Subject: Benchtop ultracentrifuge

We supply university and hospital laboratories that separate viruses, vesicles and lipoproteins. They queue for shared floor-standing machines and want an ultracentrifuge on their own bench. We expect to sell 400 a year.

It should spin eight of our sealed, round-bottomed tubes (16 mm diameter, 76 mm long, 16 g each when full) at 250,000 g or more at the far end of the tube, and reach that speed within 15 minutes. Users balance the tubes on a scale to 0.1 g, no better. We plan smaller rotors later, so the drive must be good for 130,000 rpm. Samples are held at any set temperature from 4 to 35 °C in a 25 °C room.

The bench gives us 850 mm of width and 700 mm of depth. A reagent shelf hangs over its rear, so the machine may rise no higher than 450 mm, open or shut. The bench carries 120 kg. Power comes from a 230 V, 10 A socket by a lead for an IEC C14 inlet.

The machine must meet IEC 61010-2-020. A rotor that bursts at full speed stays inside. The chamber stays locked while the rotor turns, also in a power cut. If all eight tubes leak, the 100 ml must stay where it can be wiped out with 70% ethanol. The rotor is autoclaved at 121 °C.

Users open and shut the chamber with one hand and no more than 20 N. They need a place on the machine to set down the rotor while they load it.

Please aim for a build cost of €14,000, with no more than €60,000 for tooling.

**Design reasoning**

## What the speed does to everything else

Eight 16 mm tubes at 35 degrees put the tube's end at a radius of 84.5 mm. There 250,000 g needs 51,400 rpm. I take 55,000 rpm (5,760 rad/s): 5,760² × 0.0845 / 9.81 = 286,000 g.

- The 90 mm rim runs at 518 m/s, faster than sound.
- The rotor weighs about 3.2 kg and stores about 147 kJ, both estimates. That is the burst case.
- A 0.1 g error at 59 mm pulls with 0.0001 × 0.059 × 5,760² ≈ 200 N on a rigid axis.

## Choices at the brief's limits

| Question | Taken | Rejected | Why it loses |
|---|---|---|---|
| Around the rotor | vacuum | air | Drag is roughly 0.5 × 1.2 × 518³ × 0.002 × 0.02 m² = 3.3 kW; the socket gives 2.3 kW |
| Access | sliding door | hinged lid | A 269 mm lid standing on a 308 mm chamber reaches 577 mm |
| Pump and electronics | beside and behind the chamber | under it | A 200 mm pump under the 356 mm stack of drive, chamber and cover makes 556 mm |
| Motor | inside the vacuum | outside, with a shaft seal | Even a 4 mm shaft rubs at 27 m/s at 130,000 rpm; lip seals take about 15 |
| Spindle | slim | stiff | Its bearings would carry the 200 N |
| Cooling | thermoelectric | compressor | Under 20 W reaches the liner by radiation, too little to justify a refrigerant circuit |
| Rotor | 7075-T6 | titanium | Dearer, and 1.6 times the mass and burst energy |
| Covers | cast polyurethane | injection moulding | Tools for four large covers would break the tooling budget |

## A rotor without a hole through its middle

A plain disc of this radius sees 0.41 × 2,810 × 518² ≈ 310 MPa at its centre. A central bore doubles that, past the alloy's 430 MPa yield. So the drive socket hangs mostly below the web and the lid's post hole stops above it, with 55 mm of solid metal between. Flutes take mass off the rim between the tubes.

## A spindle that lets the rotor choose its axis

The spindle is 4 mm thick. Above its critical speed, estimated at 580 rpm, the rotor turns about its own mass centre, which 0.1 g moves by only 0.1 × 59 / 3,200 = 0.002 mm. A small ball bearing in a bush, floating in an O-ring, damps the passage. A cone at 20 degrees to its axis centres and drives the rotor at any angle, so there are no pins to line up.

The two-pole induction motor runs from a 2,500 Hz inverter, which gives 150,000 rpm; I size the armature for that. With 87 mN m, run-up takes 2 × 147,000 / 5,760 / 0.087 = 590 s, or about 12 minutes with losses. Both main bearings float in an O-ring and an oil film, because a rigidly seated armature would resonate near 104,000 rpm, by estimate. Braking feeds a 300 W resistor.

## A door that rolls, then seals

The door rolls 2 mm above the top plate, 1.2 mm clear of its O-ring. At the shut end its four rollers run onto leaf springs of about 9 N/mm, by estimate. It sinks 1.2 mm; the leaves take 4 × 9 × 1.2 = 43 N of its 66 N, and the seal only 23 N. Air pressure then draws it down the last 0.8 mm and clamps it with 0.101 MPa × π/4 × 230² = 4.2 kN. The 240 mm stroke clears the 218 mm mouth by 9 mm.

A spring pushes the lock pin 4 mm into the door; current withdraws it, or a hand at its knob, under the top cover.

## Armour, bowl and cold

Around the aluminium liner stand a loose 16.5 mm guard ring and a 10 mm vacuum wall. Four M10 tie bolts clamp floor, wall, top plate, rails and an 8 mm retaining plate. The door can lift 6.2 mm at most, and 4 mm at its rear edge, where its flange meets the retaining plate. That flange overlaps the top plate by 10 mm.

Every opening in the liner's floor is sealed, so it holds about 200 ml. Four thermoelectric modules pump its heat into two finned sinks, and fans draw air through them and past the motor. A rotary pump backs a small oil diffusion pump. At 0.1 Pa, drag heats the rotor by about 1 W, by estimate.

## Pieces and how they are made

| Pieces | Material | Process, and what it asks |
|---|---|---|
| Covers, shelf, duct, handle | polyurethane | cast in silicone moulds; slim drafted bosses |
| Chassis; panels | S235, 4 mm; DC01, 1.5 mm | laser and brake; one bend radius to a sheet |
| Door; top and retaining plates; floor | 42CrMo4; S355; 6061-T6 | cut from plate; flat seal faces |
| Guard ring; wall | 42CrMo4; S355 | turned |
| Rails | C45 | sawn bar, milled track |
| Liner | 1050-H14 | spun; rounded corner |
| Drive housing, bearing cap | 6061-T6 | turned; related seats bored in one chucking |
| Stator, armature core | NO20 | laser-cut 0.2 mm sheets, ground |
| Cage bars; end rings; sleeves | copper; CuCr1Zr; 42CrMo4 | brazed, then shrunk and ground |
| Shaft; spindle; hub | 42CrMo4; 100Cr6; 17-4PH | turned or ground |
| Rotor, lid, knob | 7075-T6 | turned, anodised |
| Tube spacers | PEI | injection moulded; 3,200 a year carry one small tool |
| Guide shoes | PA12 | printed |

Pumps, inverter, power supply, screen, sensors, modules, fans, bearings, lock and seals are bought.

## Order of assembly

1. Fit feet, legs, board, pump and power units to the chassis.
2. Hang drive housing, diffusion pump and heat sinks under the chamber floor; set it on the legs.
3. Lower in the cartridge of balanced armature, spindle and hub. It comes out the same way for new bearings.
4. Fit modules, sensors and liner, then guard ring, wall and top plate.
5. Add rails and retaining plate, tighten the tie bolts, slide in the door, fit stop and lock.
6. Close with side panels, front cover, console, rear panel, shelf and top cover.

## Check against the brief

- **250,000 g, eight tubes:** 286,000 g by geometry; strength to be tested. Stress at the cavities is estimated at 360 MPa, 0.84 of yield. So each rotor is spun once at 10% over speed, where that stress just reaches yield, checked for cracks and retired by its run log, after a number of runs still to be worked out from fatigue.
- **15 minutes:** about 12 estimated; to be tested.
- **0.1 g imbalance:** to be tested.
- **130,000 rpm:** bearings are rated for 160,000; to be tested, above all the floating bearings and the sleeves on the armature's cage.
- **4 to 35 °C:** to be tested. The rotor follows the liner only by radiation, over hours, so it should be pre-cooled.
- **Size:** met; 743 × 623 × 399 mm, of 850 × 700 × 450 mm, over screw heads and fittings, door open or shut.
- **120 kg:** met; 99 kg as drawn, 105 kg specified.
- **Socket:** C14 inlet met, current not shown; 1,300 W / 230 V = 5.7 A holds only at unity power factor. The 8 A fuses need 0.71, to be confirmed for inverter and power supply, or corrected with a filter.
- **IEC 61010-2-020 and burst:** to be tested by bursting a rotor; the standard's other clauses are still to be assessed.
- **Lock:** met mechanically, 4 mm engaged without power; the standstill logic is to be tested. After a power cut the top cover must come off to release the pin by hand. Nothing blocks that while the rotor coasts, so the wait until standstill must be worked out and marked there.
- **100 ml spill:** met for liquid that runs down, about 200 ml; spray at speed is to be tested, since the liner ends 2 mm under the top plate. **Wiping with ethanol:** coating to be tested.
- **121 °C:** not met as drawn; the lid's two O-rings are nitrile, which stands only about 100 °C in steam, so they must become silicone or EPDM. The rotor is then to be tested with them.
- **20 N door:** about 12 N estimated; to be tested, since a greased seal can stick.
- **Place for the rotor:** met by the rimmed shelf on the right. With its lid on, the rotor reaches 465 mm there, so it has to stand near the front, clear of the reagent shelf. Lifting it out needs the front 214 + 90 = 304 mm free overhead; the buyer has yet to be asked whether that shelf leaves it.
- **400 a year:** not shown for the castings. A silicone mould lasts about 20 casts, so each of the six pieces takes 400 / 20 = 20 moulds a year; cost these or choose harder moulds.
- **Cost and tooling:** not costed. Cast covers, laser-cut sheet, an aluminium rotor and bought units are meant to serve them; both totals are due before release.

design.py (build123d, millimetres) builds the pieces and their assembly, and ends with product, the parts list, where each made piece names the folder of its shop programs. Its other words: bodies: what moves as one, the first standing still; joins: how the copies of a body hold; joints: a tree, each at 0 in the pose drawn; after: joints that move first; holds_by: the pair that keeps a setting, or hand, or load; lifts_off: kept on by its weight, or free to be pulled out; loose: taken away before the rest moves; flexible: thin and springy; stops: copies that meet at the end of a range; couples: gears, screws, belts and cables; followers: pushed along until they touch; springs: their two ends; order: each copy with the way it comes from, and how far; show: about six seconds of the product at work; comes_out: pulls right out; tube: a soft hose that may be pinched shut; prop: only held or worked on; pushed: stays until it is moved on; bends: pressed aside as the other moves; in_place: wound, tied or threaded where it sits; yearly: how many are made in a year; spec: the ratings, loads, sizes and flows of such a product; harnesses: wires and cables with their ends, holds and runs, cut to length. Part 1 of 3:

FILE: design.py
"""Benchtop ultracentrifuge: an armoured, cooled vacuum chamber with a sliding door, a direct induction drive and a touchscreen console."""
from collections import namedtuple
from math import atan2, cos, degrees, radians, sin, tan

from build123d import *


# Housing
WIDTH, DEPTH, DECK, SEAM = 739, 617, 20, 340  # DECK: top of the chassis; SEAM: where the top cover begins
WALL, GAP, EDGE_R = 5, 0.5, 2  # mouldings
LEFT_RETURN, RIGHT_RETURN = 66, 127  # how far the front mouldings wrap round the sides
RECESS, BULGE_X, PLINTH_Z = 24, (255, 360), 42
SPLIT = [(0, 216), (120, 214), (228, 210), (273, 206), (308, 200), (339, 190), (360, 182)]  # between front cover and fascia
CHIN_Z, NOSE_Z = SPLIT[-1][1], 202
TWIST_X, CREASE_Z, BROW_Y = (315, 550), (244, 230), (3, 115)  # the fascia twists from upright into the console
SLOPE = degrees(atan2(SEAM - CREASE_Z[1], BROW_Y[1]))
CONSOLE = Location((627, 0, CREASE_Z[1]), (SLOPE, 0, 0)) * Pos(0, 85, -WALL)  # the face of the screen
WINDOW, WINDOW_BEVEL = (132, 100), 5
SOUND_X, SOUND_PITCH, SOUND_SLOT = 472, 11, (20, 3.5)
CROWN = [(5, 354), (300, 394), (DEPTH, 392)]
SWEEP = [(230, 4), (285, 7), (336, 19), (383, 45), (423, 85), (453, 137), (476, 197), (517, 295), (578, 403), (652, 474), (WIDTH, 512)]  # the cover's foot
SWEEP_LEAN = [16, 16, 16, 16, 16, 16, 18, 25, 33, 37, 38]  # how far it leans in at COVER_TOP
COVER_TOP, SCOOP_R, SCOOP_Z = 400, 420, 354
WELL_R, WELL_Z, WELL_TAPER, NOTCH_W, NOTCH_Y = 120, 335, 15, 68, 150
PRY_Y = 222
SHELF_X, SHELF_T, SHELF_RIM, SHELF_DIP = 430, 8, 12, 2.5
VENT_Y, VENT_Z, VENT_GRID, VENT_PITCH, VENT_D = 369, (55, 116), (15, 8), 6, 4
FEET = [(30, 60), (605, 60), (75, 565), (605, 565)]  # rear pair
PANEL_T, FLANGE, CHASSIS_T, CHASSIS_Y, CHASSIS_LIP = 1.5, 22, 4, 38, 34
BACK = DEPTH - PANEL_T
RIB, BOSS_D, WEB, PILOT, DRAFT = 14, 9, 3, 3.3, 0.5  # lugs and screw bosses of the mouldings
FRONT_RIBS = [(12, LEFT_RETURN, 70), (12, LEFT_RETURN, 180), (WIDTH - 12, RIGHT_RETURN, 70), (WIDTH - 12, RIGHT_RETURN, 150)]
SILL_RIBS = [(x, CHASSIS_Y, 40) for x in (300, 520)]
FASCIA_RIBS = [(12, LEFT_RETURN, 245), (12, LEFT_RETURN, 310), (WIDTH - 12, RIGHT_RETURN, 210), (WIDTH - 12, RIGHT_RETURN, 315)]
LUG_Z, PEGS = 322, [(60, 35), (300, 42)]
COVER_LUGS = [(x, BACK, LUG_Z) for x in (45, 414)]
SHELF_REAR_LUGS = [(x, BACK, LUG_Z) for x in (460, 690)]
SHELF_SIDE_LUGS = [(WIDTH - PANEL_T, y, LUG_Z) for y in (170, 400)]
SHELF_LEDGES = [(x, RIGHT_RETURN, SEAM - RIB / 2) for x in (460, 510)]
TAPE_X, TAPE_Y, TAPE_Z = (SHELF_X, WIDTH - EDGE_R), (RIGHT_RETURN, RIGHT_RETURN + 1.5), (SEAM - 4.5, SEAM - 1.5)  # seals the shelf to the fascia
SCREEN_EARS, EAR_DROP = [(x, y) for x in (-86, 86) for y in (-35, 35)], 10
PANEL_SCREWS_Y = [(110, 340, 570), (170, 370, 570)]  # left, right
REAR_NUTS = [(x, BACK, z) for x in (12, WIDTH - 12) for z in (90, 270)]
REAR_SILL = [(x, BACK, 40) for x in (60, 300, 520)]

# Chamber: heights from the bench, plan sizes from its axis
CX, CY = 240, 214
PLATE = (318, 292)
FLOOR_Z, FLOOR_T, SEAT_DEPTH, TOP_Z, TOP_T = 141, 15, 2, 296, 12
FLOOR_TOP, SILL = FLOOR_Z + FLOOR_T, TOP_Z + TOP_T  # SILL: the face that the door seals on
SEAT_Z = FLOOR_TOP - SEAT_DEPTH
MOUTH_R, MOUTH_CHAMFER = 109, 2
LINER_R, LINER_T, LINER_CORNER, LINER_HOLE = 108, 2, 12, 20.5
GUARD_R, WALL_R = (111, 127.5), (128, 138)
DOOR_SEAL, WALL_SEAL, SQUEEZE = (226, 4), (263, 3), 0.2  # O-rings, bore and cord
DOVETAIL_MOUTH, DOVETAIL_ANGLE, DROP_D = 3.6, 60, 8  # the groove that keeps the door's O-ring in, and the hole that its cutter enters by
TIES, TIE_HOLE, LEG_D = [(x, y) for x in (-148, 148) for y in (-100, 100)], 11, 25
MODULE_X, MODULE_Y, MODULE, MODULE_T, BLOCK_L, BLOCK_T, CARRIER_T = 60, 28, 40, 4.3, 136, 10, 4
MODULES = [(x, y) for x in (-MODULE_X, MODULE_X) for y in (-MODULE_Y, MODULE_Y)]
BLOCK_Z = FLOOR_TOP + MODULE_T
LINER_Z = BLOCK_Z + BLOCK_T
CLAMP_Y, CLAMP_SINK, CONICAL_T, LINER_SCREW_X = (-54, 0, 54), 5.5, 1.1, (-12, 12)  # 1.1 kN a screw presses the greased modules with 1 MPa
CLAMPS = [(x, y) for x in (-MODULE_X, MODULE_X) for y in CLAMP_Y]
LINER_SCREWS = [(x + aside, y) for x, y in MODULES for aside in LINER_SCREW_X]
SINK_X, SINK_H, SINK_BASE, SINK_FLOOR, SINK_SCREW_Y, FINS, FIN_T, FIN_PITCH = 85, 53, 7, 3, (-132, -45, 45, 132), 7, 2, 10
BAFFLE_T, BAFFLE_W, BAFFLE_Y, BAFFLE_DRIVE_R, BAFFLE_PUMP_R = 1, 90, -45, 35, 31
SIGNAL_AT, GAUGE_AT, VENT_AT, FEED_AT, CUTOUT_AT, HAND_VENT_Z = (-26, -61), (-26, -93), (26, -93), (0, -90), (0, -122), 265
SENSE_R, SENSE_ANGLE, SENSE_GAP, PROBE_D, PROBE_H = 24, 40, 4, 10, 7  # the sensors reach through the liner near the hub, where the smallest rotor covers them
SPEED_AT, HEAT_AT, TRIP_AT = PROBES = [(SENSE_R * sin(radians(k * SENSE_ANGLE)), SENSE_R * cos(radians(k * SENSE_ANGLE))) for k in (-1, 0, 1)]
PERCH_W, PERCH_Y, PERCH_T, PERCH_SCREWS = 46, (11, 50), 4, [(-15, 43), (15, 43)]  # the plate that they stand on
PORT_Y, PORT_D, PORT_SEAL, PORT_SCREWS = 84, 24, (30, 3), [(x, y) for x in (-25, 25) for y in (-25, 25)]

DOOR_W, DOOR_Y, DOOR_T, STROKE, SETTLE = 256, (-122, 147), 11.8, 240, 2
ROLLER_Y, ROLLER_Z, ROLLER_D, ROLLER_W, SHOE_Y, SHOE_PIN_Z = (-114, 139), 7, 10, 6, 12, 8
RAIL_X, RAIL_W, RAIL_H, CHANNEL_DEPTH, CHANNEL_Z = 129, 30, 18, 8, (4, 14.4)
LEAF_T, LEAF_W, LEAF_L, LEAF_REACH, LEAF_ROOT_R, LEAF_TAB, LEAF_SCREWS = 0.8, 7, 27, 24, 3, 16, [(12, 4), (12, 12)]  # LEAF_REACH: from its root to the shut door's roller
SKIRT_T, SKIRT_DROP, SKIRT_SCREWS, BUFFER_X, BUFFER_T, STOP_T, CATCH_X = 4, 10, (-90, 0, 90), 120, 3, 6, 45
RAIL_Y = (-PLATE[1] / 2, DOOR_Y[1] + STROKE + SKIRT_T + BUFFER_T)
STOP_SCREW_X = RAIL_X + 19
BAR_Y, BAR_SCREWS, SWITCH_X, SWITCH_Z, SWITCH_GAP = (RAIL_Y[0] + DOOR_Y[0]) / 2, (-80, 80), 112, 8, 0.2
KEEPER_Z, KEEPER_T, KEEPER_BACK = SILL + RAIL_H, 8, 172
LOCK_AT, LOCK_PIN, LOCK_THROW, LOCK_EARS = (116, 126), 6, 7, [(0, -15), (0, 15)]
HANDLE_Y, HANDLE_W, HANDLE_H, HANDLE_BASE, HANDLE_SCREW_X = -105, 24, 58, (54, 22, 5), 19

# Drive: heights from the foot of its housing
DRIVE_Z, DRIVE_H, DRIVE_R, DRIVE_FLANGE, DRIVE_FLANGE_R, DRIVE_HOLE = 43, 100, 33, (88, 94), 50, 64
DRIVE_SEAL, DRIVE_SCREW_R, MOUNT_T = (66, 5), 43, 3
DRIVE_GROOVES, GROOVE_W, GROOVE_R = range(42, 83, 5), 3, 27
BEARING, BEARING_Z, BEARING_PLAY, BEARING_SEAL = (8, 19, 6), (6, 92), 0.05, (19, 1.5)  # each outer ring floats in an O-ring and a film of vacuum oil, which damp the armature
STATOR_R, STATOR_Z, STATOR_L, SLOTS, SLOT, END_TURN = (10.5, 23), 26, 48, 12, [(11.7, 2), (19, 3.95)], 12
CORE_R, CAGE_BARS, CAGE_R, CAGE_D, END_RING_T, SLEEVE_R = (6, 10.2), 16, 8.4, 2, 5, (9.75, 10.35)
CAP_R, CAP_T, CAP_SCREW_R, TOWER_R, BOWL_SEAL, CHIMNEY_R, CHIMNEY_Z = 31, 4, 27, 16, (22, 4), (3, 4.25), 136
SPINDLE_D, SPINDLE_Z, SPINDLE_L, SPINDLE_GRIP, SPINDLE_TIP = 4, 70, 78, 15, (3.7, 1)
DAMPER, DAMPER_Z, BUSH_L, BUSH_SEAL = (SPINDLE_D, 9, 4), 116, 5, (11, 2)
SHAKE_Y, BOND_Y, LEADS_X, LEADS_Z, LEADS_D, LEADS_FLANGE, LEADS_SCREW = -20, 20, 31.5, 19, 13, (32, 18, 3.5), 12  # LEADS_X: the flat that the feedthrough seals on
SPINDLE_FIT, JOURNAL_FIT, DOWEL_FIT = 0.012, 0.005, 0.02  # interference on the diameter; pressed
CORE_FIT, SLEEVE_FIT, STATOR_FIT = 0.03, 0.04, 0.08  # shrunk, to stay tight when hot or at speed
GLUE_GAP = 0.02

# Rotor: 8 places of 16 x 76 at 35 degrees; heights from its base
ROTOR_Z, ROTOR_H, ROTOR_R, RIM_R = 190, 86, 90, 51
HUB_D, HUB_SEAT, HUB_NOSE, HUB_CONE, CONE_L, HUB_SEAL, HUB_GROOVE_Z = 14, -14, 17, 20, 7, (10.5, 2), 12
SKIRT_R, HOLLOW_R, HOLLOW_Z, HOLLOW_CORNER = 45, (13, 39), -5, 5  # it stands on its skirt; the hollow keeps the socket out of the stressed web
RELIEF_R, RELIEF_Z = (28.5, HOLLOW_R[1]), 0  # a groove in the hollow's roof does the same for the magnets' seats
FLUTE_R = 23  # takes mass off the rim, between the tubes
PLACES, TUBE_D, TUBE_ANGLE, TUBE_FOOT, TUBE_DEPTH, NECK_D = 8, 16, 35, (76.5, 18), 68, 5  # TUBE_FOOT: centre of the round bottom
TUBE_SPACER_Z = (-4, 2.5)  # from the crown of the tube's dome
BOWL_R, BOWL_Z, POST_D, POST_PITCH, POST_L, POST_DEPTH = 46, 75, 8, 1.25, 25, 10  # the post's hole stays above the stressed web
MAGNET, MAGNET_PLACES = (4, 2), (0, 1, 4, 5)  # in line with these tubes; their spacing tells the rotor's top speed
LID_SEAL, LID_SEAL_R, KNOB_SEAL, LID_SPIGOT, STEM_L, CLIP_R, CLIP_T = (89, 2), 45.6, (24, 1.5), 3, 5.5, (11.45, 13.4), 1
LID_R, LID_H, DISH_Z, KNOB_R, NECK_R, STEM_R, KNOB_Z = 50.5, 7, 3, 31, 18, 12, (17, 27)

# Units on the chassis and the panels
FAN_Z, FAN_X, FAN, FAN_T, FAN_HOLES = 144, 60.5, 120, 25, 105
DUCT_T, DUCT_Y, DUCT_LAP, PUMP_WINDOW = 3, CY + PLATE[1] / 2 + 1, 3, (60, 40)
DUCT_LUGS = [(CX + x, BACK, FAN_Z + z) for x in (-128, 128) for z in (-40, 40)]
PUMP, SUPPLY, INVERTER = (104, 160, 140), (215, 115, 50), (76, 140, 150)
PUMP_AT, PUMP_FEET, PUMP_MOUNT_H = (640, 440), [(x, y) for x in (-62, 62) for y in (-85, 85)], 15
PUMP_Z, EXHAUST_X, EXHAUST_Z = DECK + PUMP_MOUNT_H, 660, 240
HATCH, HATCH_HOLE, HATCH_Z, HATCH_SCREW = 200, 170, 130, 92
SUPPLY_AT, SUPPLY_FEET = (205, 520), [(x, y) for x in (-85, 85) for y in (-66, 66)]
INVERTER_AT, INVERTER_FEET = (490, 510), [(x, y) for x in (-28, 28) for y in (-78, 78)]
RESISTOR, RESISTOR_AT, RESISTOR_FEET = (175, 60, 30), (170, 392), [(x, y) for x in (-100, 100) for y in (-20, 20)]  # takes the rotor's energy in braking, in the air from the side vents
INLET_X, INLET_Z, INLET_CUT, INLET_SCREW_X, EARTH_AT, BOND_AT = 410, 110, (28, 48), 20, (370, 470), (65, CY + BOND_Y)
INLET_T, ROCKER, ROCKER_AT, ROCKER_FACE, ROCKER_TILT, TRUNNION_D, TRUNNION_L = 3, (19.6, 10, 6), (0, 13, 1.5), 3.5, 12, 1.5, 23  # the inlet's switch, with depths from its pivot
POLES_X, BARREL_D, BARREL_L, PLUNGER_D, PLUNGER_L, COIL_D, COIL_WIRE, COIL_L, ROCKER_PLAY = (-5, 5), 4.4, 7.5, 2.5, 6.5, 2.4, 0.3, 6, 0.1
BLADE_W, BLADE_Y, BLADE_T, BLADE_TILT, BLADE_EAR, FULCRUM, BLADE_SEATS, POLE_Z = 4.8, (-10, 5), 0.6, 10, 4.8, 10.5, (-9, 0, 4), (-13.5, -4.5)
USB_Y, USB_Z, USB_SCREW_Y = 220, 250, 15
BOARD_AT, BOARD, BOARD_T, SPACER_H = (570, 150), (180, 120), 1.6, 10
BOARD_HOLES = [(x, y) for x in (-85, 0, 85) for y in (-55, 55)]

UP, DOWN, LEFT, RIGHT, FORE, AFT = (0, 0, 1), (0, 0, -1), (-1, 0, 0), (1, 0, 0), (0, -1, 0), (0, 1, 0)
TIE_MOUNTS = [((x, y, DECK), UP, along) for x, y, along in (  # place, the way it faces, the way the wires run
    (370, 515, AFT), (400, 425, RIGHT), (504, 300, AFT), (440, 320, AFT), (545, 300, AFT), (600, 285, AFT), (470, 270, AFT), (390, 402, RIGHT),
    (420, 190, RIGHT), (315, 255, AFT), (400, 162, RIGHT), (420, 138, RIGHT), (305, 130, RIGHT), (460, 75, RIGHT))]
TIE_MOUNTS += [((CX + PLATE[0] / 2, 150, SILL), RIGHT, UP), ((370, BACK, 235), FORE, RIGHT), ((360, 378, DECK), UP, RIGHT)]
ON = (Align.CENTER, Align.CENTER, Align.MIN)
SUNK_HEAD = 11.2  # ISO 10642 M5
Holes = namedtuple("Holes", "at along d depth tap ream sink", defaults=(0, False, 0))  # tap: the thread's pitch; sink: the countersink's diameter


def facing(at, way):
    return Plane(at, z_dir=way).location


def block(x, y, z, mode=Mode.ADD):
    """A box from its extents."""
    with Locations((min(x), min(y), min(z))):
        Box(abs(x[1] - x[0]), abs(y[1] - y[0]), abs(z[1] - z[0]), align=Align.MIN, mode=mode)


def shifted(points, by, *z):
    return [(x + by[0], y + by[1], *z) for x, y in points]


def on_circle(r, count, start, z):
    return [(r * cos(radians(start + 360 * k / count)), r * sin(radians(start + 360 * k / count)), z) for k in range(count)]


def level(points, z):
    return [(x, y, z) for x, y in points]


def turned(profile):
    """A body of revolution from its (r, z) outline."""
    with BuildPart() as p:
        with BuildSketch(Plane.XZ):
            Polygon(*profile, align=None)
        revolve(axis=Axis.Z)
    return p.part


def ring(inner, outer, low, high):
    return turned([(inner, low), (outer, low), (outer, high), (inner, high)])


def stack(*steps):
    """A round part from (diameter, from, to) along z."""
    with BuildPart() as p:
        for d, low, high in steps:
            with Locations((0, 0, low)):
                Cylinder(d / 2, high - low, align=ON)
    return p.part


def groove(seal):
    """Inner and outer radius and depth of the groove for a face O-ring under vacuum."""
    bore, cord = seal
    return bore / 2, bore / 2 + 1.3 * cord, (1 - SQUEEZE) * cord


def drill(*groups):
    """Drilled holes; a tapped one is plain at its major diameter, over a pilot three pitches deeper."""
    for h in groups:
        with Locations(*[facing(at, h.along) for at in h.at]):
            Cylinder(h.d / 2, h.depth, align=ON, mode=Mode.SUBTRACT)
            if h.tap:
                Cylinder((h.d - h.tap) / 2, h.depth + 3 * h.tap, align=ON, mode=Mode.SUBTRACT)
            if h.sink:
                Cone(h.sink / 2, 0, h.sink / 2, align=ON, mode=Mode.SUBTRACT)


def inset(line, by):
    """A polyline moved to its left, by one distance or by one for each point."""
    points = [Vector(p) for p in line]
    normals = [Vector(UP).cross(b - a).normalized() for a, b in zip(points, points[1:])]
    mitres = [(a + b) / (1 + a.dot(b)) for a, b in zip(normals[:1] + normals, normals + normals[-1:])]
    return [tuple(p + m * d)[:2] for p, m, d in zip(points, mitres, by if isinstance(by, list) else [by] * len(line))]


# Mouldings
def below_split(lift):
    with BuildPart() as p:
        with BuildSketch(Plane.XZ.offset(1)):
            with BuildLine():
                line = [(x, z + lift) for x, z in SPLIT]
                Spline(line)
                Polyline(line[-1], (WIDTH, CHIN_Z + lift), (WIDTH, 0), (0, 0), line[0])
            make_face()
        extrude(amount=-DEPTH)
    return p.part


def front_body(wall):
    """The front cover as a solid, or with wall the room inside it."""
    with BuildPart() as p:
        with BuildSketch():
            with BuildLine():
                start, end, back = (BULGE_X[0], wall), (BULGE_X[1] - wall / 4, RECESS + wall), RIGHT_RETURN + wall
                TangentArc(start, end, tangent=(1, 0))
                Polyline(end, (WIDTH - wall, end[1]), (WIDTH - wall, back), (wall, back), (wall, wall), start)
            make_face()
            if not wall:
                fillet(vertices().filter_by(lambda v: v.X in (0, WIDTH) and v.Y < back), EDGE_R)
        extrude(amount=SEAM)
        with BuildSketch(Plane.YZ):
            plinth = inset([(-RECESS, 2 * PLINTH_Z - DECK), (RECESS + 1, DECK)], wall)
            Polygon(*plinth, (plinth[1][0], 0), (-RECESS, 0), align=None)
        extrude(amount=WIDTH, mode=Mode.SUBTRACT)
    return p.part


FRONT_HOLES = [Holes(FRONT_RIBS, FORE, PILOT, 14), Holes(SILL_RIBS, FORE, PILOT, 11)]


def bosses(places):
    """Drafted bosses from the front wall back to these places; a web ties those beside a side wall to it."""
    with BuildPart() as p:
        for x, y, z in places:
            with Locations(facing((x, y, z), FORE)):
                Cone(BOSS_D / 2, BOSS_D / 2 + y * tan(radians(DRAFT)), y, align=ON)
            if min(x, WIDTH - x) < RIB:
                block((x, 0 if x < CX else WIDTH), (0, y), (z - WEB / 2, z + WEB / 2))
    return p.part


def make_front_cover():
    with BuildPart() as p:
        add(front_body(0))
        add(front_body(WALL) - bosses(FRONT_RIBS + SILL_RIBS), mode=Mode.SUBTRACT)
        block((0, WIDTH), (0, DEPTH), (0, DECK), Mode.SUBTRACT)
        block((0, CX), (LEFT_RETURN, DEPTH), (0, SEAM), Mode.SUBTRACT)
        add(below_split(-GAP), mode=Mode.INTERSECT)
        drill(*FRONT_HOLES)
    return p.part


def fascia_section(x, wall):
    t = min(max((x - TWIST_X[0]) / (TWIST_X[1] - TWIST_X[0]), 0), 1)
    crease, brow = (a + (b - a) * t * t * (3 - 2 * t) for a, b in (CREASE_Z, BROW_Y))
    back = RIGHT_RETURN + wall
    line = inset([(back, SEAM), (brow, SEAM), (0, crease), (0, NOSE_Z), (2 * RECESS, 2 * CHIN_Z - NOSE_Z)], wall)
    with BuildSketch(Plane.YZ.offset(x)) as s:
        Polygon(*line, (back, line[-1][1]), align=None)
        if not wall:
            fillet(vertices().filter_by(lambda v: v.X < back and v.Y in (SEAM, NOSE_Z)), 2 * EDGE_R)
    return s.sketch


def fascia_body(wall):
    """The fascia as a solid, or with wall the room inside it."""
    first, last = TWIST_X
    with BuildPart() as p:
        loft([fascia_section(first + (last - first) * k / 10, wall) for k in range(11)])
        extrude(fascia_section(first, wall), first - wall, dir=LEFT)
        extrude(fascia_section(last, wall), WIDTH - wall - last, dir=RIGHT)
        if not wall:
            fillet(edges().filter_by(lambda e: e.center().X in (0, WIDTH) and e.center().Y < RIGHT_RETURN - 1 and e.center().Z > CHIN_Z - 1), EDGE_R)
    return p.part


FASCIA_HOLES = [Holes(FASCIA_RIBS, FORE, PILOT, 14), Holes([(x, y, SEAM) for x, y in PEGS], DOWN, 8.5, WALL),
                Holes([tuple((CONSOLE * Pos(x, y, -EAR_DROP)).position) for x, y in SCREEN_EARS], tuple(Plane(CONSOLE).z_dir), PILOT, 12)]


def fascia_moulding():
    chin = Plane((SOUND_X, RECESS / 2, (CHIN_Z + NOSE_Z) / 2), x_dir=RIGHT, z_dir=(0, CHIN_Z - NOSE_Z, -RECESS))
    with BuildPart() as ribs:  # they end in the ledges that carry the shelf
        for x, y, z in SHELF_LEDGES:
            block((x - WEB / 2, x + WEB / 2), (0, y), (z - RIB / 2, SEAM))
    with BuildPart() as p:
        add(fascia_body(0))
        add(fascia_body(WALL) - bosses(FASCIA_RIBS) - ribs.part, mode=Mode.SUBTRACT)
        add(below_split(0), mode=Mode.SUBTRACT)
        block((WALL, WIDTH - WALL), (RECESS + WALL - 1, 2 * RECESS), (CHIN_Z, CHIN_Z + WALL), Mode.SUBTRACT)  # blunts the chin's inner edge
        with BuildSketch():  # room for the chamber
            Polygon((0, LEFT_RETURN), (SHELF_X - 75, LEFT_RETURN), (SHELF_X - 5, RIGHT_RETURN), (0, RIGHT_RETURN), align=None)
        extrude(amount=SEAM, mode=Mode.SUBTRACT)
        for x, y, z in SHELF_LEDGES:
            block((x - WEB / 2, x + WEB / 2), (y, y + 10), (z - RIB / 2, SEAM - SHELF_T))
        with BuildSketch(Plane(CONSOLE)):
            RectangleRounded(*WINDOW, 1)
        with BuildSketch(Plane(CONSOLE).offset(WALL)):
            RectangleRounded(*(v + 2 * WINDOW_BEVEL for v in WINDOW), 3)
        loft(mode=Mode.SUBTRACT)
        for x, y in SCREEN_EARS:  # pads that leave the mould toward the rear
            with BuildSketch(Plane(CONSOLE * Location((x, y, 0), (0, 90, 90)))):
                Polygon((6, 1), (6, -EAR_DROP), (-6, -EAR_DROP), (-EAR_DROP - 8, 1), align=None)
            extrude(amount=5.5, both=True)
        with BuildSketch(chin):
            with GridLocations(SOUND_PITCH, 0, 4, 1):
                SlotOverall(*SOUND_SLOT, rotation=90)
        extrude(amount=WALL + 1, both=True, mode=Mode.SUBTRACT)
    return p.part


def make_fascia():
    with BuildPart() as p:
        add(fascia_moulding())
        drill(*FASCIA_HOLES)
    return p.part


def cover_outline(z, side, lean):
    """The top cover's plan at height z, drawn in by side along its straight sides and by lean along its sweep."""
    sweep = inset(SWEEP, lean)
    sweep[0], sweep[-1] = (SWEEP[0][0], sweep[0][1]), (WIDTH - side, SWEEP[-1][1] + lean[-1] * 1.08)
    with BuildSketch(Plane.XY.offset(z)) as s:
        with BuildLine():
            Spline(sweep, tangents=[(1, 0), (0.96, 0.28)], tangent_scalars=(1, 1))
            Polyline(sweep[-1], (WIDTH - side, DEPTH - side), (side, DEPTH - side), (side, sweep[0][1]), sweep[0])
        make_face()
    return s.sketch


def well(grow, top):
    """The conical mouth over the chamber, and the notch that the handle parks in."""
    with BuildPart() as p:
        flare = (top - WELL_Z) * sin(radians(WELL_TAPER))
        with Locations((CX, CY, WELL_Z)):
            Cone(WELL_R + grow, WELL_R + grow + flare, top - WELL_Z, align=ON)
        with BuildSketch(Plane((CX, CY, WELL_Z))):
            RectangleRounded(NOTCH_W + 2 * grow, NOTCH_Y + grow, 5 + grow, align=(Align.CENTER, Align.MIN))
        extrude(amount=top - WELL_Z, taper=-4)
    return p.part


def cover_body(wall):
    """The top cover as a solid, or with wall the room under it."""
    with BuildPart() as p:
        loft([cover_outline(SEAM, wall, [wall] * len(SWEEP)), cover_outline(COVER_TOP, wall + 2, [v + wall for v in SWEEP_LEAN])], ruled=True)
        with BuildSketch(Plane.YZ):
            with BuildLine():
                arc = [(y, z - wall) for y, z in CROWN]
                ThreePointArc(*arc)
                Polyline(arc[2], (DEPTH, 0), (0, 0), (0, arc[0][1]), arc[0])
            make_face()
        extrude(amount=WIDTH, mode=Mode.INTERSECT)
        with Locations((CX, CY, SCOOP_Z + SCOOP_R)):
            Cylinder(SCOOP_R + wall, 2 * DEPTH, rotation=(90, 0, 0), mode=Mode.SUBTRACT)
        if not wall:
            fillet(edges().filter_by(lambda e: e.center().Z > SEAM + 1), 3)
    return p.part


COVER_HOLES = [Holes(COVER_LUGS, FORE, PILOT, 13)]


def make_top_cover():
    with BuildPart() as inside:  # the well's skirt, lugs and pegs
        add(well(WALL, COVER_TOP))
        for x, y, z in COVER_LUGS:
            block((x - RIB / 2, x + RIB / 2), (y - RIB - 2, y), (z - RIB / 2, COVER_TOP))
        with Locations(*[(x, y, SEAM - WALL - 2) for x, y in PEGS]):
            Cylinder(4, COVER_TOP - SEAM, align=ON)
    with BuildPart() as p:
        add(cover_body(0))
        add(cover_body(WALL) - inside.part, mode=Mode.SUBTRACT)
        add(split(inside.part, Plane.XY.offset(SEAM), Keep.BOTTOM, mode=Mode.PRIVATE))
        add(well(0, COVER_TOP), mode=Mode.SUBTRACT)
        block((0, WALL + 1), (PRY_Y - 6, PRY_Y + 6), (SEAM, SEAM + 3), Mode.SUBTRACT)
        drill(*COVER_HOLES)
    return p.part


SHELF_HOLES = [Holes(SHELF_REAR_LUGS, FORE, PILOT, 13), Holes(SHELF_SIDE_LUGS, LEFT, PILOT, 13)]


def make_shelf():
    under = SEAM - SHELF_T
    with BuildPart() as p:
        block((SHELF_X, WIDTH), (RIGHT_RETURN + GAP, BACK), (under, SEAM))
        fillet(edges().filter_by(Axis.Y).group_by(Axis.X)[-1].sort_by(Axis.Z)[-1], EDGE_R)
        with BuildSketch(Plane.XY.offset(SEAM)):
            with Locations((SHELF_X, RIGHT_RETURN + 2 * SHELF_RIM)):
                Rectangle(WIDTH - SHELF_RIM - SHELF_X, SWEEP[-1][1] - RIGHT_RETURN, align=Align.MIN)
            add(cover_outline(0, 0, [-SHELF_RIM] * len(SWEEP)), mode=Mode.SUBTRACT)
            fillet(vertices(), 5)
        extrude(amount=-SHELF_DIP, mode=Mode.SUBTRACT)
        block(TAPE_X, TAPE_Y, (under, TAPE_Z[1]), Mode.SUBTRACT)
        block((SHELF_X, SHELF_X + WALL), (TAPE_Y[1], BACK), (under - 20, under))  # rib
        for x, y, z in SHELF_REAR_LUGS:
            block((x - RIB / 2, x + RIB / 2), (y - RIB - 2, y), (z - RIB / 2, under))
        for x, y, z in SHELF_SIDE_LUGS:
            block((x - RIB - 2, x), (y - RIB / 2, y + RIB / 2), (z - RIB / 2, under))
        drill(*SHELF_HOLES)
    return p.part


# Sheet metal: each lies on z = 0 with its flanges bent up at a radius of one thickness
def folded(x, y, t, flanges):
    """A sheet from its outer extents; flanges: the height of each, by the way that it faces."""
    flat = [(low + 2 * t * (a in flanges), high - 2 * t * (b in flanges)) for (low, high), a, b in ((x, LEFT, RIGHT), (y, FORE, AFT))]
    with BuildPart() as p:
        block(*flat, (0, t))
        sides = p.faces()
        for way, height in flanges.items():
            edge = sides.sort_by(Axis((0, 0, 0), way))[-1]
            with BuildSketch(Plane(edge.center() - (0, 0, t / 2), x_dir=way, z_dir=Vector(way).cross(Vector(UP)))):
                with Locations((0, 2 * t)):
                    Circle(2 * t)
                    Circle(t, mode=Mode.SUBTRACT)
                Rectangle(2 * t, 2 * t, align=Align.MIN, mode=Mode.INTERSECT)
                with Locations((t, 2 * t)):
                    Rectangle(t, height - 2 * t, align=Align.MIN)
            extrude(amount=edge.area / t / 2, both=True)
    return p.part


PANEL_FEET = [(x, y) for x, ys in zip((12, WIDTH - 12), PANEL_SCREWS_Y) for y in ys]
UNIT_FEET = shifted(SUPPLY_FEET, SUPPLY_AT) + shifted(INVERTER_FEET, INVERTER_AT) + shifted(RESISTOR_FEET, RESISTOR_AT)
CHASSIS_FLANGES = {FORE: CHASSIS_LIP, AFT: CHASSIS_LIP}
CHASSIS_HOLES = [Holes(level(FEET, CHASSIS_T), DOWN, 14, CHASSIS_T, ream=True), Holes(shifted(PUMP_FEET, PUMP_AT, CHASSIS_T), DOWN, 5, CHASSIS_T, 0.8),
                 Holes(level(PANEL_FEET + UNIT_FEET + [EARTH_AT, BOND_AT], CHASSIS_T), DOWN, 4, CHASSIS_T, 0.7),
                 Holes(shifted(BOARD_HOLES, BOARD_AT, CHASSIS_T), DOWN, 3, CHASSIS_T, 0.5),
                 Holes([(x, y, z - DECK + CHASSIS_T) for x, y, z in REAR_SILL], FORE, 4, CHASSIS_T, 0.7),
                 Holes([(x, y, z - DECK + CHASSIS_T) for x, y, z in SILL_RIBS], AFT, 4.5, CHASSIS_T)]


def make_chassis():
    with BuildPart() as p:
        add(folded((WALL + 1, WIDTH - WALL - 1), (CHASSIS_Y, BACK), CHASSIS_T, CHASSIS_FLANGES))
        for x in (0, WIDTH - FLANGE - 2):
            block((x, x + FLANGE + 2), (BACK - 2 * CHASSIS_T, BACK), (0, CHASSIS_LIP), Mode.SUBTRACT)
        drill(Holes(shifted(TIES, (CX, CY), 0), UP, 9, CHASSIS_T), *CHASSIS_HOLES)
        with BuildSketch():  # air intake
            with Locations((CX, 80)):
                with GridLocations(16, 0, 16, 1):
                    SlotOverall(44, 8, rotation=90)
        extrude(amount=CHASSIS_T, mode=Mode.SUBTRACT)
    return p.part


LEFT_PANEL, RIGHT_PANEL = Plane((0, 0, 0), x_dir=AFT, z_dir=RIGHT), Plane((WIDTH, 0, 0), x_dir=FORE, z_dir=LEFT)
LEFT_FLANGES, RIGHT_FLANGES = dict.fromkeys((LEFT, RIGHT, FORE, AFT), FLANGE), dict.fromkeys((LEFT, RIGHT, FORE), FLANGE)


def panel_holes(plane, *groups):
    """The holes that fall on this panel, from the product's frame into its own."""
    for h in groups:
        places = [plane.to_local_coords(Vector(at)) for at in h.at]
        drill(h._replace(at=[at for at in places if at.Z < FLANGE], along=plane.to_local_coords(plane.origin + Vector(h.along))))


SIDE_HOLES = [Holes(level(PANEL_FEET, DECK), UP, 4.5, PANEL_T), Holes(FRONT_RIBS + FASCIA_RIBS, AFT, 4.5, PANEL_T), Holes(REAR_NUTS, FORE, 5.4, PANEL_T)]


def make_left_panel():
    with BuildPart() as p:
        add(folded((LEFT_RETURN, BACK), (DECK, SEAM), PANEL_T, LEFT_FLANGES))
        panel_holes(LEFT_PANEL, *SIDE_HOLES)
        with BuildSketch():
            with Locations(*[(VENT_Y, z) for z in VENT_Z]):
                with GridLocations(VENT_PITCH, VENT_PITCH, *VENT_GRID):
                    Circle(VENT_D / 2)
        extrude(amount=PANEL_T, mode=Mode.SUBTRACT)
    return p.part


USB_SCREWS = [(WIDTH, USB_Y + y, USB_Z) for y in (-USB_SCREW_Y, USB_SCREW_Y)]
HATCH_SCREWS = [(WIDTH, PUMP_AT[1] + y, HATCH_Z + z) for y in (-HATCH_SCREW, HATCH_SCREW) for z in (-HATCH_SCREW, HATCH_SCREW)]


def make_right_panel():
    with BuildPart() as p:
        add(folded((-BACK, -RIGHT_RETURN), (DECK, SEAM - SHELF_T), PANEL_T, RIGHT_FLANGES))
        panel_holes(RIGHT_PANEL, *SIDE_HOLES, Holes(SHELF_SIDE_LUGS, RIGHT, 4.5, PANEL_T), Holes(USB_SCREWS, LEFT, 3.4, PANEL_T), Holes(HATCH_SCREWS, LEFT, 5.4, PANEL_T))
        block((-USB_Y - 8, -USB_Y + 8), (USB_Z - 4.5, USB_Z + 4.5), (0, PANEL_T), Mode.SUBTRACT)
        with BuildSketch():
            with Locations((-PUMP_AT[1], HATCH_Z)):
                RectangleRounded(HATCH_HOLE, HATCH_HOLE, 10)
        extrude(amount=PANEL_T, mode=Mode.SUBTRACT)
    return p.part


def make_service_hatch():  # behind it are the pump's sight glass, filler and drain tap
    with BuildPart() as p:
        with BuildSketch():
            RectangleRounded(HATCH, HATCH, 6)
            with GridLocations(2 * HATCH_SCREW, 2 * HATCH_SCREW, 2, 2):
                Circle(2.25, mode=Mode.SUBTRACT)
        extrude(amount=PANEL_T)
    return p.part


INLET_SCREWS = [(INLET_X + x, BACK, INLET_Z) for x in (-INLET_SCREW_X, INLET_SCREW_X)]
FANS = [(CX + x, FAN_Z) for x in (-FAN_X, FAN_X)]
FAN_CORNERS = [(x * FAN_HOLES / 2, y * FAN_HOLES / 2) for x in (-1, 1) for y in (-1, 1)]
FAN_SCREWS = [(x, BACK, z) for at in FANS for x, z in shifted(FAN_CORNERS, at)]


def make_rear_panel():
    with BuildPart() as p:
        with BuildSketch():
            with Locations((0, DECK)):
                Rectangle(WIDTH, SEAM - DECK, align=Align.MIN)
            with Locations(*[(x, z) for x, _, z in REAR_NUTS + REAR_SILL + COVER_LUGS + SHELF_REAR_LUGS + DUCT_LUGS + FAN_SCREWS]):
                Circle(2.25, mode=Mode.SUBTRACT)
            with Locations(*[(x, z) for x, _, z in INLET_SCREWS]):
                Circle(1.7, mode=Mode.SUBTRACT)
            with Locations((INLET_X, INLET_Z)):
                Rectangle(*INLET_CUT, mode=Mode.SUBTRACT)  # fused IEC 60320 C14 inlet
            with Locations((EXHAUST_X, EXHAUST_Z)):
                Circle(6.2, mode=Mode.SUBTRACT)
            with Locations(*FANS):  # air out
                with GridLocations(6, 38, 16, 3):
                    SlotOverall(35, 4, rotation=90, mode=Mode.SUBTRACT)
            with Locations((WIDTH - 170, 140)):  # air in, over pump and inverter
                with GridLocations(8, 42, 29, 4):
                    SlotOverall(35, 4, rotation=90, mode=Mode.SUBTRACT)
        extrude(amount=PANEL_T)
    return p.part


SINK_W = (FINS - 1) * FIN_PITCH + FIN_T


def duct_body(wall):
    """The room inside the air duct, grown by wall."""
    mouth = BACK - FAN_T - GAP
    with BuildPart() as p:
        for y, z, wide, high in ((DUCT_Y + DUCT_T - wall, FLOOR_Z - SINK_H / 2, 2 * SINK_X + SINK_W, SINK_H), (mouth, FAN_Z, 2 * FAN_X + FAN + 1, FAN + 1)):
            with BuildSketch(Plane((CX, y, z), x_dir=RIGHT, z_dir=AFT)):
                RectangleRounded(wide + 2 * wall, high + 2 * wall, 2 + wall)
        loft()
        extrude(faces().sort_by(Axis.Y)[-1], GAP + DUCT_LAP, dir=AFT)
    return p.part


def make_air_duct():  # the fans can draw only through the two heat sinks and over the fins of motor and diffusion pump
    with BuildPart() as p:
        add(duct_body(DUCT_T))
        for x, y, z in DUCT_LUGS:
            block((x - RIB / 2, x + RIB / 2), (y - FAN_T - RIB, y), (z - BOSS_D / 2, z + BOSS_D / 2))
        add(duct_body(0), mode=Mode.SUBTRACT)
        with BuildSketch(Plane((CX, DUCT_Y, FLOOR_Z - SINK_H / 2), x_dir=RIGHT, z_dir=AFT)):
            RectangleRounded(*PUMP_WINDOW, 3)
            with Locations((-SINK_X, 0), (SINK_X, 0)):
                RectangleRounded(SINK_W - FIN_T, SINK_H - SINK_FLOOR, 2)
        extrude(amount=DUCT_T, mode=Mode.SUBTRACT)
        drill(Holes(DUCT_LUGS, FORE, PILOT, 13))
    return p.part


# Chamber
LEG_L = FLOOR_Z - DECK
LEG_HOLES = [Holes([(0, 0, 0)], UP, 8, 20, 1.25), Holes([(0, 0, LEG_L)], DOWN, 10, 30, 1.5)]


def make_leg():
    with BuildPart() as p:
        Cylinder(LEG_D / 2, LEG_L, align=ON)
        drill(*LEG_HOLES)
    return p.part


def chamber_plate(thickness, hole):
    with BuildPart() as p:
        with BuildSketch():
            RectangleRounded(*PLATE, 3)
            Circle(hole / 2, mode=Mode.SUBTRACT)
        extrude(amount=thickness)
    return p.part


SEAT_R = (GUARD_R[0] - 0.3, WALL_R[1] + 0.2)
DRIVE_SCREWS = on_circle(DRIVE_SCREW_R, 4, 45, 0)
SINK_SCREWS = [(side * (SINK_X - FIN_PITCH / 2), y) for side in (-1, 1) for y in SINK_SCREW_Y]
FLOOR_TOP_HOLES = [Holes(level(CLAMPS + PERCH_SCREWS, FLOOR_T), DOWN, 4, 8, 0.7)]
FLOOR_HOLES = [Holes(level(TIES, 0), UP, TIE_HOLE, FLOOR_T), Holes([(0, PORT_Y, 0)], UP, PORT_D, FLOOR_T),
               Holes(DRIVE_SCREWS, UP, 5, 8, 0.8), Holes(shifted(PORT_SCREWS, (0, PORT_Y), 0) + level([CUTOUT_AT], 0), UP, 4, 7, 0.7), Holes(level(SINK_SCREWS, 0), UP, 4, 8.5, 0.7),
               Holes(level([GAUGE_AT, VENT_AT], 0), UP, 10, FLOOR_T, 1), Holes(level([FEED_AT, SIGNAL_AT], 0), UP, 12, FLOOR_T, 1)]


def make_chamber_floor():
    inner, outer, depth = groove(WALL_SEAL)
    with BuildPart() as p:
        add(chamber_plate(FLOOR_T, DRIVE_HOLE))
        add(ring(*SEAT_R, FLOOR_T - SEAT_DEPTH, FLOOR_T), mode=Mode.SUBTRACT)
        add(ring(inner, outer, FLOOR_T - SEAT_DEPTH - depth, FLOOR_T), mode=Mode.SUBTRACT)
        drill(*FLOOR_HOLES, *FLOOR_TOP_HOLES)
    return p.part


SINK_HOLES = [Holes([(-FIN_PITCH / 2, y, 0) for y in SINK_SCREW_Y], DOWN, 4.5, SINK_H)]


def sink_section():
    with BuildSketch(Plane.XZ) as s:
        Rectangle(SINK_W, SINK_H, align=(Align.CENTER, Align.MAX))
        with Locations((0, -SINK_BASE)):
            with GridLocations(FIN_PITCH, 0, FINS - 1, 1):
                Rectangle(FIN_PITCH - FIN_T, SINK_H - SINK_BASE - SINK_FLOOR, align=(Align.CENTER, Align.MAX), mode=Mode.SUBTRACT)
    return s.sketch


def make_heat_sink():  # a hollow section, so that the air stays between its fins
    with BuildPart() as p:
        extrude(sink_section(), PLATE[1] / 2, both=True)
        drill(*SINK_HOLES)
    return p.part


def make_air_baffle():  # a pair closes the way between the heat sinks from below, so that the fans draw air through the motor's fins
    with BuildPart() as p:
        with BuildSketch():
            front, rear, side = -PLATE[1] / 2, PLATE[1] / 2, SINK_X - SINK_W / 2
            Polygon((GAP / 2, BAFFLE_Y), (side, BAFFLE_Y), (side, front), (BAFFLE_W, front), (BAFFLE_W, rear), (GAP / 2, rear), align=None)
            Circle(BAFFLE_DRIVE_R, mode=Mode.SUBTRACT)
            with Locations((0, PORT_Y)):
                Circle(BAFFLE_PUMP_R, mode=Mode.SUBTRACT)
            fillet(vertices(), 2)
        extrude(amount=BAFFLE_T)
        drill(Holes([(x, y, 0) for x, y in SINK_SCREWS if x > 0], UP, 4.5, BAFFLE_T))
    return p.part


BLOCK_SINKS = Holes([(0, y, BLOCK_T) for y in CLAMP_Y], DOWN, 10, CLAMP_SINK)
BLOCK_HOLES = [Holes(BLOCK_SINKS.at, DOWN, 4.5, BLOCK_T), Holes([(x, y, BLOCK_T) for x in LINER_SCREW_X for y in (-MODULE_Y, MODULE_Y)], DOWN, 4, BLOCK_T, 0.7),
               Holes([(0, -BLOCK_L / 2, BLOCK_T / 2)], AFT, 4, 5.2, 0.7)]


def make_module_block():  # clamps two modules flat on the floor, and carries the liner
    with BuildPart() as p:
        Box(MODULE, BLOCK_L, BLOCK_T, align=ON)
        drill(BLOCK_SINKS, *BLOCK_HOLES)
    return p.part


def make_module_carrier():  # places two modules; their leads leave by the gaps
    with BuildPart() as p:
        with BuildSketch():
            RectangleRounded(MODULE + 16, 2 * CLAMP_Y[-1] + 16, 6)
            with Locations((0, -MODULE_Y), (0, MODULE_Y)):
                Rectangle(MODULE + 0.4, MODULE + 0.4, mode=Mode.SUBTRACT)
                Rectangle(MODULE, MODULE - 8, align=(Align.MAX, Align.CENTER), mode=Mode.SUBTRACT)
        extrude(amount=CARRIER_T)
        drill(Holes([(0, y, 0) for y in CLAMP_Y], UP, 4.3, CARRIER_T))
    return p.part


PERCH_HOLES = [Holes(level(PROBES, PERCH_T), DOWN, 5, PERCH_T, 0.8)]


def make_sensor_plate():  # overhangs the drive without touching it, and is laid aside on its leads when the cartridge comes out
    with BuildPart() as p:
        with BuildSketch():
            with Locations((0, PERCH_Y[0])):
                RectangleRounded(PERCH_W, PERCH_Y[1] - PERCH_Y[0], 3, align=(Align.CENTER, Align.MIN))
            Circle(TOWER_R + 2, mode=Mode.SUBTRACT)
        extrude(amount=PERCH_T)
        drill(Holes(level(PERCH_SCREWS, 0), UP, 4.5, PERCH_T), *PERCH_HOLES)
    return p.part


LINER_H = TOP_Z - 2 - LINER_Z
LINER_HOLES = [Holes(level(LINER_SCREWS, 0), UP, 4.5, LINER_T), Holes(level(PROBES, 0), UP, 9, LINER_T)]


def make_liner():  # every hole in its floor is sealed, so it holds 200 ml of spill for wiping out
    with BuildPart() as p:
        Cylinder(LINER_R, LINER_H, align=ON)
        fillet(edges().sort_by(Axis.Z)[0], LINER_CORNER)
        offset(amount=-LINER_T, openings=faces().sort_by(Axis.Z)[-1])
        drill(Holes([(0, 0, 0)], UP, LINER_HOLE, LINER_T), *LINER_HOLES)
    return p.part


WALL_H = TOP_Z - SEAT_Z
GUARD_H = WALL_H - GAP


def make_guard_ring():
    return ring(*GUARD_R, 0, GUARD_H)


WALL_HOLES = [Holes([(0, WALL_R[1], HAND_VENT_Z - SEAT_Z)], FORE, 10, WALL_R[1] - WALL_R[0] + 1, 1)]


def make_chamber_wall():
    with BuildPart() as p:
        add(ring(*WALL_R, 0, WALL_H))
        drill(*WALL_HOLES)
    return p.part


TOP_HOLES = [Holes(level(TIES, TOP_T), DOWN, TIE_HOLE, TOP_T), Holes([(x, BAR_Y, TOP_T) for x in BAR_SCREWS], DOWN, 6, TOP_T, 1)]
DOVETAIL_R, DOVETAIL_DEPTH = sum(DOOR_SEAL) / 2, groove(DOOR_SEAL)[2]
DOVETAIL_FLOOR = DOVETAIL_MOUTH + 2 * DOVETAIL_DEPTH / tan(radians(DOVETAIL_ANGLE))
DROP_HOLE = Holes([(0, (DOVETAIL_MOUTH - DROP_D) / 2 - DOVETAIL_R, TOP_T)], DOWN, DROP_D, DOVETAIL_DEPTH)


def make_top_plate():
    lower = groove(WALL_SEAL)
    with BuildPart() as p:
        add(chamber_plate(TOP_T, 2 * MOUTH_R))
        chamfer(edges().filter_by(GeomType.CIRCLE).group_by(Axis.Z)[-1].sort_by(SortBy.RADIUS)[-1], MOUTH_CHAMFER)
        with BuildSketch(Plane.XZ):
            with Locations((DOVETAIL_R, TOP_T)):
                Trapezoid(DOVETAIL_FLOOR, DOVETAIL_DEPTH, DOVETAIL_ANGLE, align=(Align.CENTER, Align.MAX))
        revolve(axis=Axis.Z, mode=Mode.SUBTRACT)
        add(ring(*lower[:2], 0, lower[2]), mode=Mode.SUBTRACT)
        drill(DROP_HOLE, *TOP_HOLES)
    return p.part


# Door and track: at the shut end each roller runs out on a leaf spring. The door sinks and meets its seal 2 before the stop;
# the springs then still carry 43 N of its 66, and the vacuum draws it the last 0.8 down onto the top plate
LEAF_Y = [y + LEAF_REACH for y in ROLLER_Y]
LEAF_NOTCHES = [(y - LEAF_ROOT_R - GAP / 2, y + LEAF_TAB + GAP / 2) for y in LEAF_Y]
LEAF_WINDOWS = [(y - LEAF_L - 3, y + LEAF_TAB + GAP / 2) for y in LEAF_Y]


def make_track_spring():  # 9 N/mm under the roller
    with BuildPart() as p:
        with BuildSketch():
            Polygon((0, -LEAF_L), (LEAF_W, -LEAF_L), (LEAF_W, 0), (LEAF_TAB, 0), (LEAF_TAB, LEAF_TAB), (0, LEAF_TAB), align=None)
            fillet(vertices().filter_by(lambda v: v.X > 0 and (v.X, v.Y) != (LEAF_W, 0)), 0.7)
            fillet(vertices().sort_by_distance((LEAF_W, 0))[0], LEAF_ROOT_R)
        extrude(amount=LEAF_T)
        drill(Holes(level(LEAF_SCREWS, 0), UP, 3.2, LEAF_T))
    return p.part


def leaf_screws(side):
    return [(side * x, root + y, CHANNEL_Z[0]) for root in LEAF_Y for x, y in LEAF_SCREWS]


def rail_holes(side):
    return [Holes([(x - side * RAIL_X, y, RAIL_H) for x, y in TIES if x * side > 0], DOWN, TIE_HOLE, RAIL_H), Holes([(side * (STOP_SCREW_X - RAIL_X), RAIL_Y[1], RAIL_H / 2)], FORE, 5, 10, 0.8),
            Holes(leaf_screws(side), UP, 3, 6.5, 0.5)]


def rail(side):
    with BuildPart() as p:
        block((0, side * RAIL_W), RAIL_Y, (0, RAIL_H))
        block((0, side * CHANNEL_DEPTH), RAIL_Y, CHANNEL_Z, Mode.SUBTRACT)
        for window, notch in zip(LEAF_WINDOWS, LEAF_NOTCHES):
            block((0, side * CHANNEL_DEPTH), window, (0, CHANNEL_Z[0]), Mode.SUBTRACT)
            block((0, side * RAIL_W), notch, (0, CHANNEL_Z[0]), Mode.SUBTRACT)
        drill(*rail_holes(side))
    return p.part


def make_left_rail():
    return rail(-1)


def make_right_rail():
    return rail(1)


BAR_L, BAR_W = 2 * RAIL_X - 1, DOOR_Y[0] - RAIL_Y[0]
BAR_HOLES = [Holes([(x, 0, RAIL_H) for x in BAR_SCREWS], DOWN, 6.6, RAIL_H), Holes([(SWITCH_X, -BAR_W / 2, SWITCH_Z)], AFT, 8, BAR_W, 1)]


def make_front_bar():
    with BuildPart() as p:
        Box(BAR_L, BAR_W, RAIL_H, align=ON)
        drill(*BAR_HOLES)
    return p.part

STOP_HOLES = [Holes([(x, 0, 0) for x in (-STOP_SCREW_X, STOP_SCREW_X)], UP, 5.5, STOP_T, sink=SUNK_HEAD)]
SKIRT_HOLES = [Holes([(x, 4, 0) for x in SKIRT_SCREWS], UP, 5.5, SKIRT_T, sink=SUNK_HEAD)]


def strip(length, height, thickness, holes):
    with BuildPart() as p:
        with BuildSketch():
            RectangleRounded(length, height, 2)
        extrude(amount=thickness)
        drill(*holes)
    return p.part


def make_stop_bar():
    return strip(PLATE[0], RAIL_H, STOP_T, STOP_HOLES)


def make_door_flange():  # hangs behind the top plate and closes the gap to fragments
    return strip(DOOR_W, 2 * SKIRT_DROP + 4, SKIRT_T, SKIRT_HOLES)


KEEPER_HOLES = [Holes(level([LOCK_AT], KEEPER_T), DOWN, LOCK_PIN + 0.5, KEEPER_T), Holes(shifted(LOCK_EARS, LOCK_AT, KEEPER_T), DOWN, 3, KEEPER_T, 0.5)]


def make_retaining_plate():
    with BuildPart() as p:
        with BuildSketch():
            with Locations((0, RAIL_Y[0])):
                RectangleRounded(PLATE[0], KEEPER_BACK - RAIL_Y[0], 3, align=(Align.CENTER, Align.MIN))
            Circle(WELL_R, mode=Mode.SUBTRACT)
            RectangleRounded(NOTCH_W, NOTCH_Y, 5, align=(Align.CENTER, Align.MIN), mode=Mode.SUBTRACT)
        extrude(amount=KEEPER_T)
        drill(Holes(level(TIES, 0), UP, TIE_HOLE, KEEPER_T), Holes([(x, BAR_Y, 0) for x in BAR_SCREWS], UP, 6.6, KEEPER_T), *KEEPER_HOLES)
    return p.part


HANDLE_SCREWS = [(x, HANDLE_Y) for x in (-HANDLE_SCREW_X, HANDLE_SCREW_X)]
DOOR_HOLES = [*[Holes([(side * DOOR_W / 2, y, ROLLER_Z) for y in ROLLER_Y], (-side, 0, 0), 5, 9, 0.8) for side in (-1, 1)],
              *[Holes([(side * DOOR_W / 2, SHOE_Y, SHOE_PIN_Z)], (-side, 0, 0), 3 - DOWEL_FIT, 9, ream=True) for side in (-1, 1)],
              Holes([(x, DOOR_Y[1], 6) for x in SKIRT_SCREWS], FORE, 5, 10, 0.8), Holes(level(HANDLE_SCREWS, DOOR_T), DOWN, 3, 6, 0.5),
              Holes(level([LOCK_AT], DOOR_T), DOWN, LOCK_PIN + 1, LOCK_THROW, sink=LOCK_PIN + 3)]


def make_door():
    with BuildPart() as p:
        block((-DOOR_W / 2, DOOR_W / 2), DOOR_Y, (0, DOOR_T))
        fillet(edges().filter_by(Axis.Z), 2)
        drill(*DOOR_HOLES)
    return p.part


def make_guide_shoe():  # keeps the door straight, and lets it settle in the slot
    with BuildPart() as p:
        block((-4.2, 4.2), (-20, 20), (0, ROLLER_D + 0.1))
        chamfer(edges().filter_by(Axis.X), 1)
        with BuildSketch(Plane.YZ):
            with Locations((0, SHOE_PIN_Z + SETTLE / 2 - CHANNEL_Z[0])):
                SlotCenterToCenter(SETTLE + 0.6, 3.3, rotation=90)
        extrude(amount=5, both=True, mode=Mode.SUBTRACT)
    return p.part


HANDLE_HOLES = [Holes([(x, 0, 0) for x, _ in HANDLE_SCREWS], UP, 3.4, HANDLE_BASE[2])]


def make_handle():
    long, wide, thick = HANDLE_BASE
    with BuildPart() as p:
        with BuildSketch(Plane.YZ):
            with BuildLine():
                ThreePointArc((-8, thick), (-3, 22), (1, HANDLE_H))
                Polyline((1, HANDLE_H), (7, HANDLE_H), (8, thick), (-8, thick))
            make_face()
        extrude(amount=HANDLE_W / 2, both=True)
        fillet(edges().filter_by(lambda e: e.center().Z > thick + 1), 1.5)
        with BuildSketch():
            Ellipse(long / 2, wide / 2)
        extrude(amount=thick)
        drill(*HANDLE_HOLES)
    return p.part


# Drive: the motor shares the vacuum, and the slim spindle lets the rotor find its own centre
SEAT_BORE_R = (BEARING[1] + BEARING_PLAY) / 2
SEAT_GROOVE_R, SEAT_GROOVES = BEARING[1] / 2 + 0.85 * BEARING_SEAL[1], [(z + BEARING[2] / 2 - 1, z + BEARING[2] / 2 + 1) for z in BEARING_Z]
HOUSING_BORE = [(STATOR_R[1], DRIVE_H), (STATOR_R[1], STATOR_Z), (STATOR_R[1] - 1, STATOR_Z), (STATOR_R[1] - 1, BEARING_Z[0] + BEARING[2]),
                (SEAT_BORE_R, BEARING_Z[0] + BEARING[2]), (SEAT_BORE_R, BEARING_Z[0]), (8.5, BEARING_Z[0]), (8.5, 4), (0, 4)]
HOUSING_FOOT = [(DRIVE_R, 0), (DRIVE_R, DRIVE_FLANGE[0]), (DRIVE_FLANGE_R, DRIVE_FLANGE[0])]
HOUSING_HEAD = [(CAP_R, DRIVE_H), (CAP_R, DRIVE_H - 3), (DRIVE_SEAL[0] / 2, DRIVE_H - 3), (DRIVE_SEAL[0] / 2, DRIVE_FLANGE[1]), (DRIVE_FLANGE_R, DRIVE_FLANGE[1])]
LEADS_SCREWS = [(LEADS_X, 0, LEADS_Z + z) for z in (-LEADS_SCREW, LEADS_SCREW)]
HOUSING_HOLES = [Holes(on_circle(DRIVE_SCREW_R, 4, 45, DRIVE_FLANGE[1]), DOWN, 9, DRIVE_FLANGE[1] - DRIVE_FLANGE[0]), Holes(on_circle(CAP_SCREW_R, 4, 0, DRIVE_H), DOWN, 3, 8, 0.5),
                 Holes([(LEADS_X, 0, LEADS_Z)], LEFT, LEADS_D, 12), Holes(LEADS_SCREWS, LEFT, 3, 5.3, 0.5), Holes([(0, SHAKE_Y, 0)], UP, 5, 6, 0.8), Holes([(0, BOND_Y, 0)], UP, 4, 7.5, 0.7)]
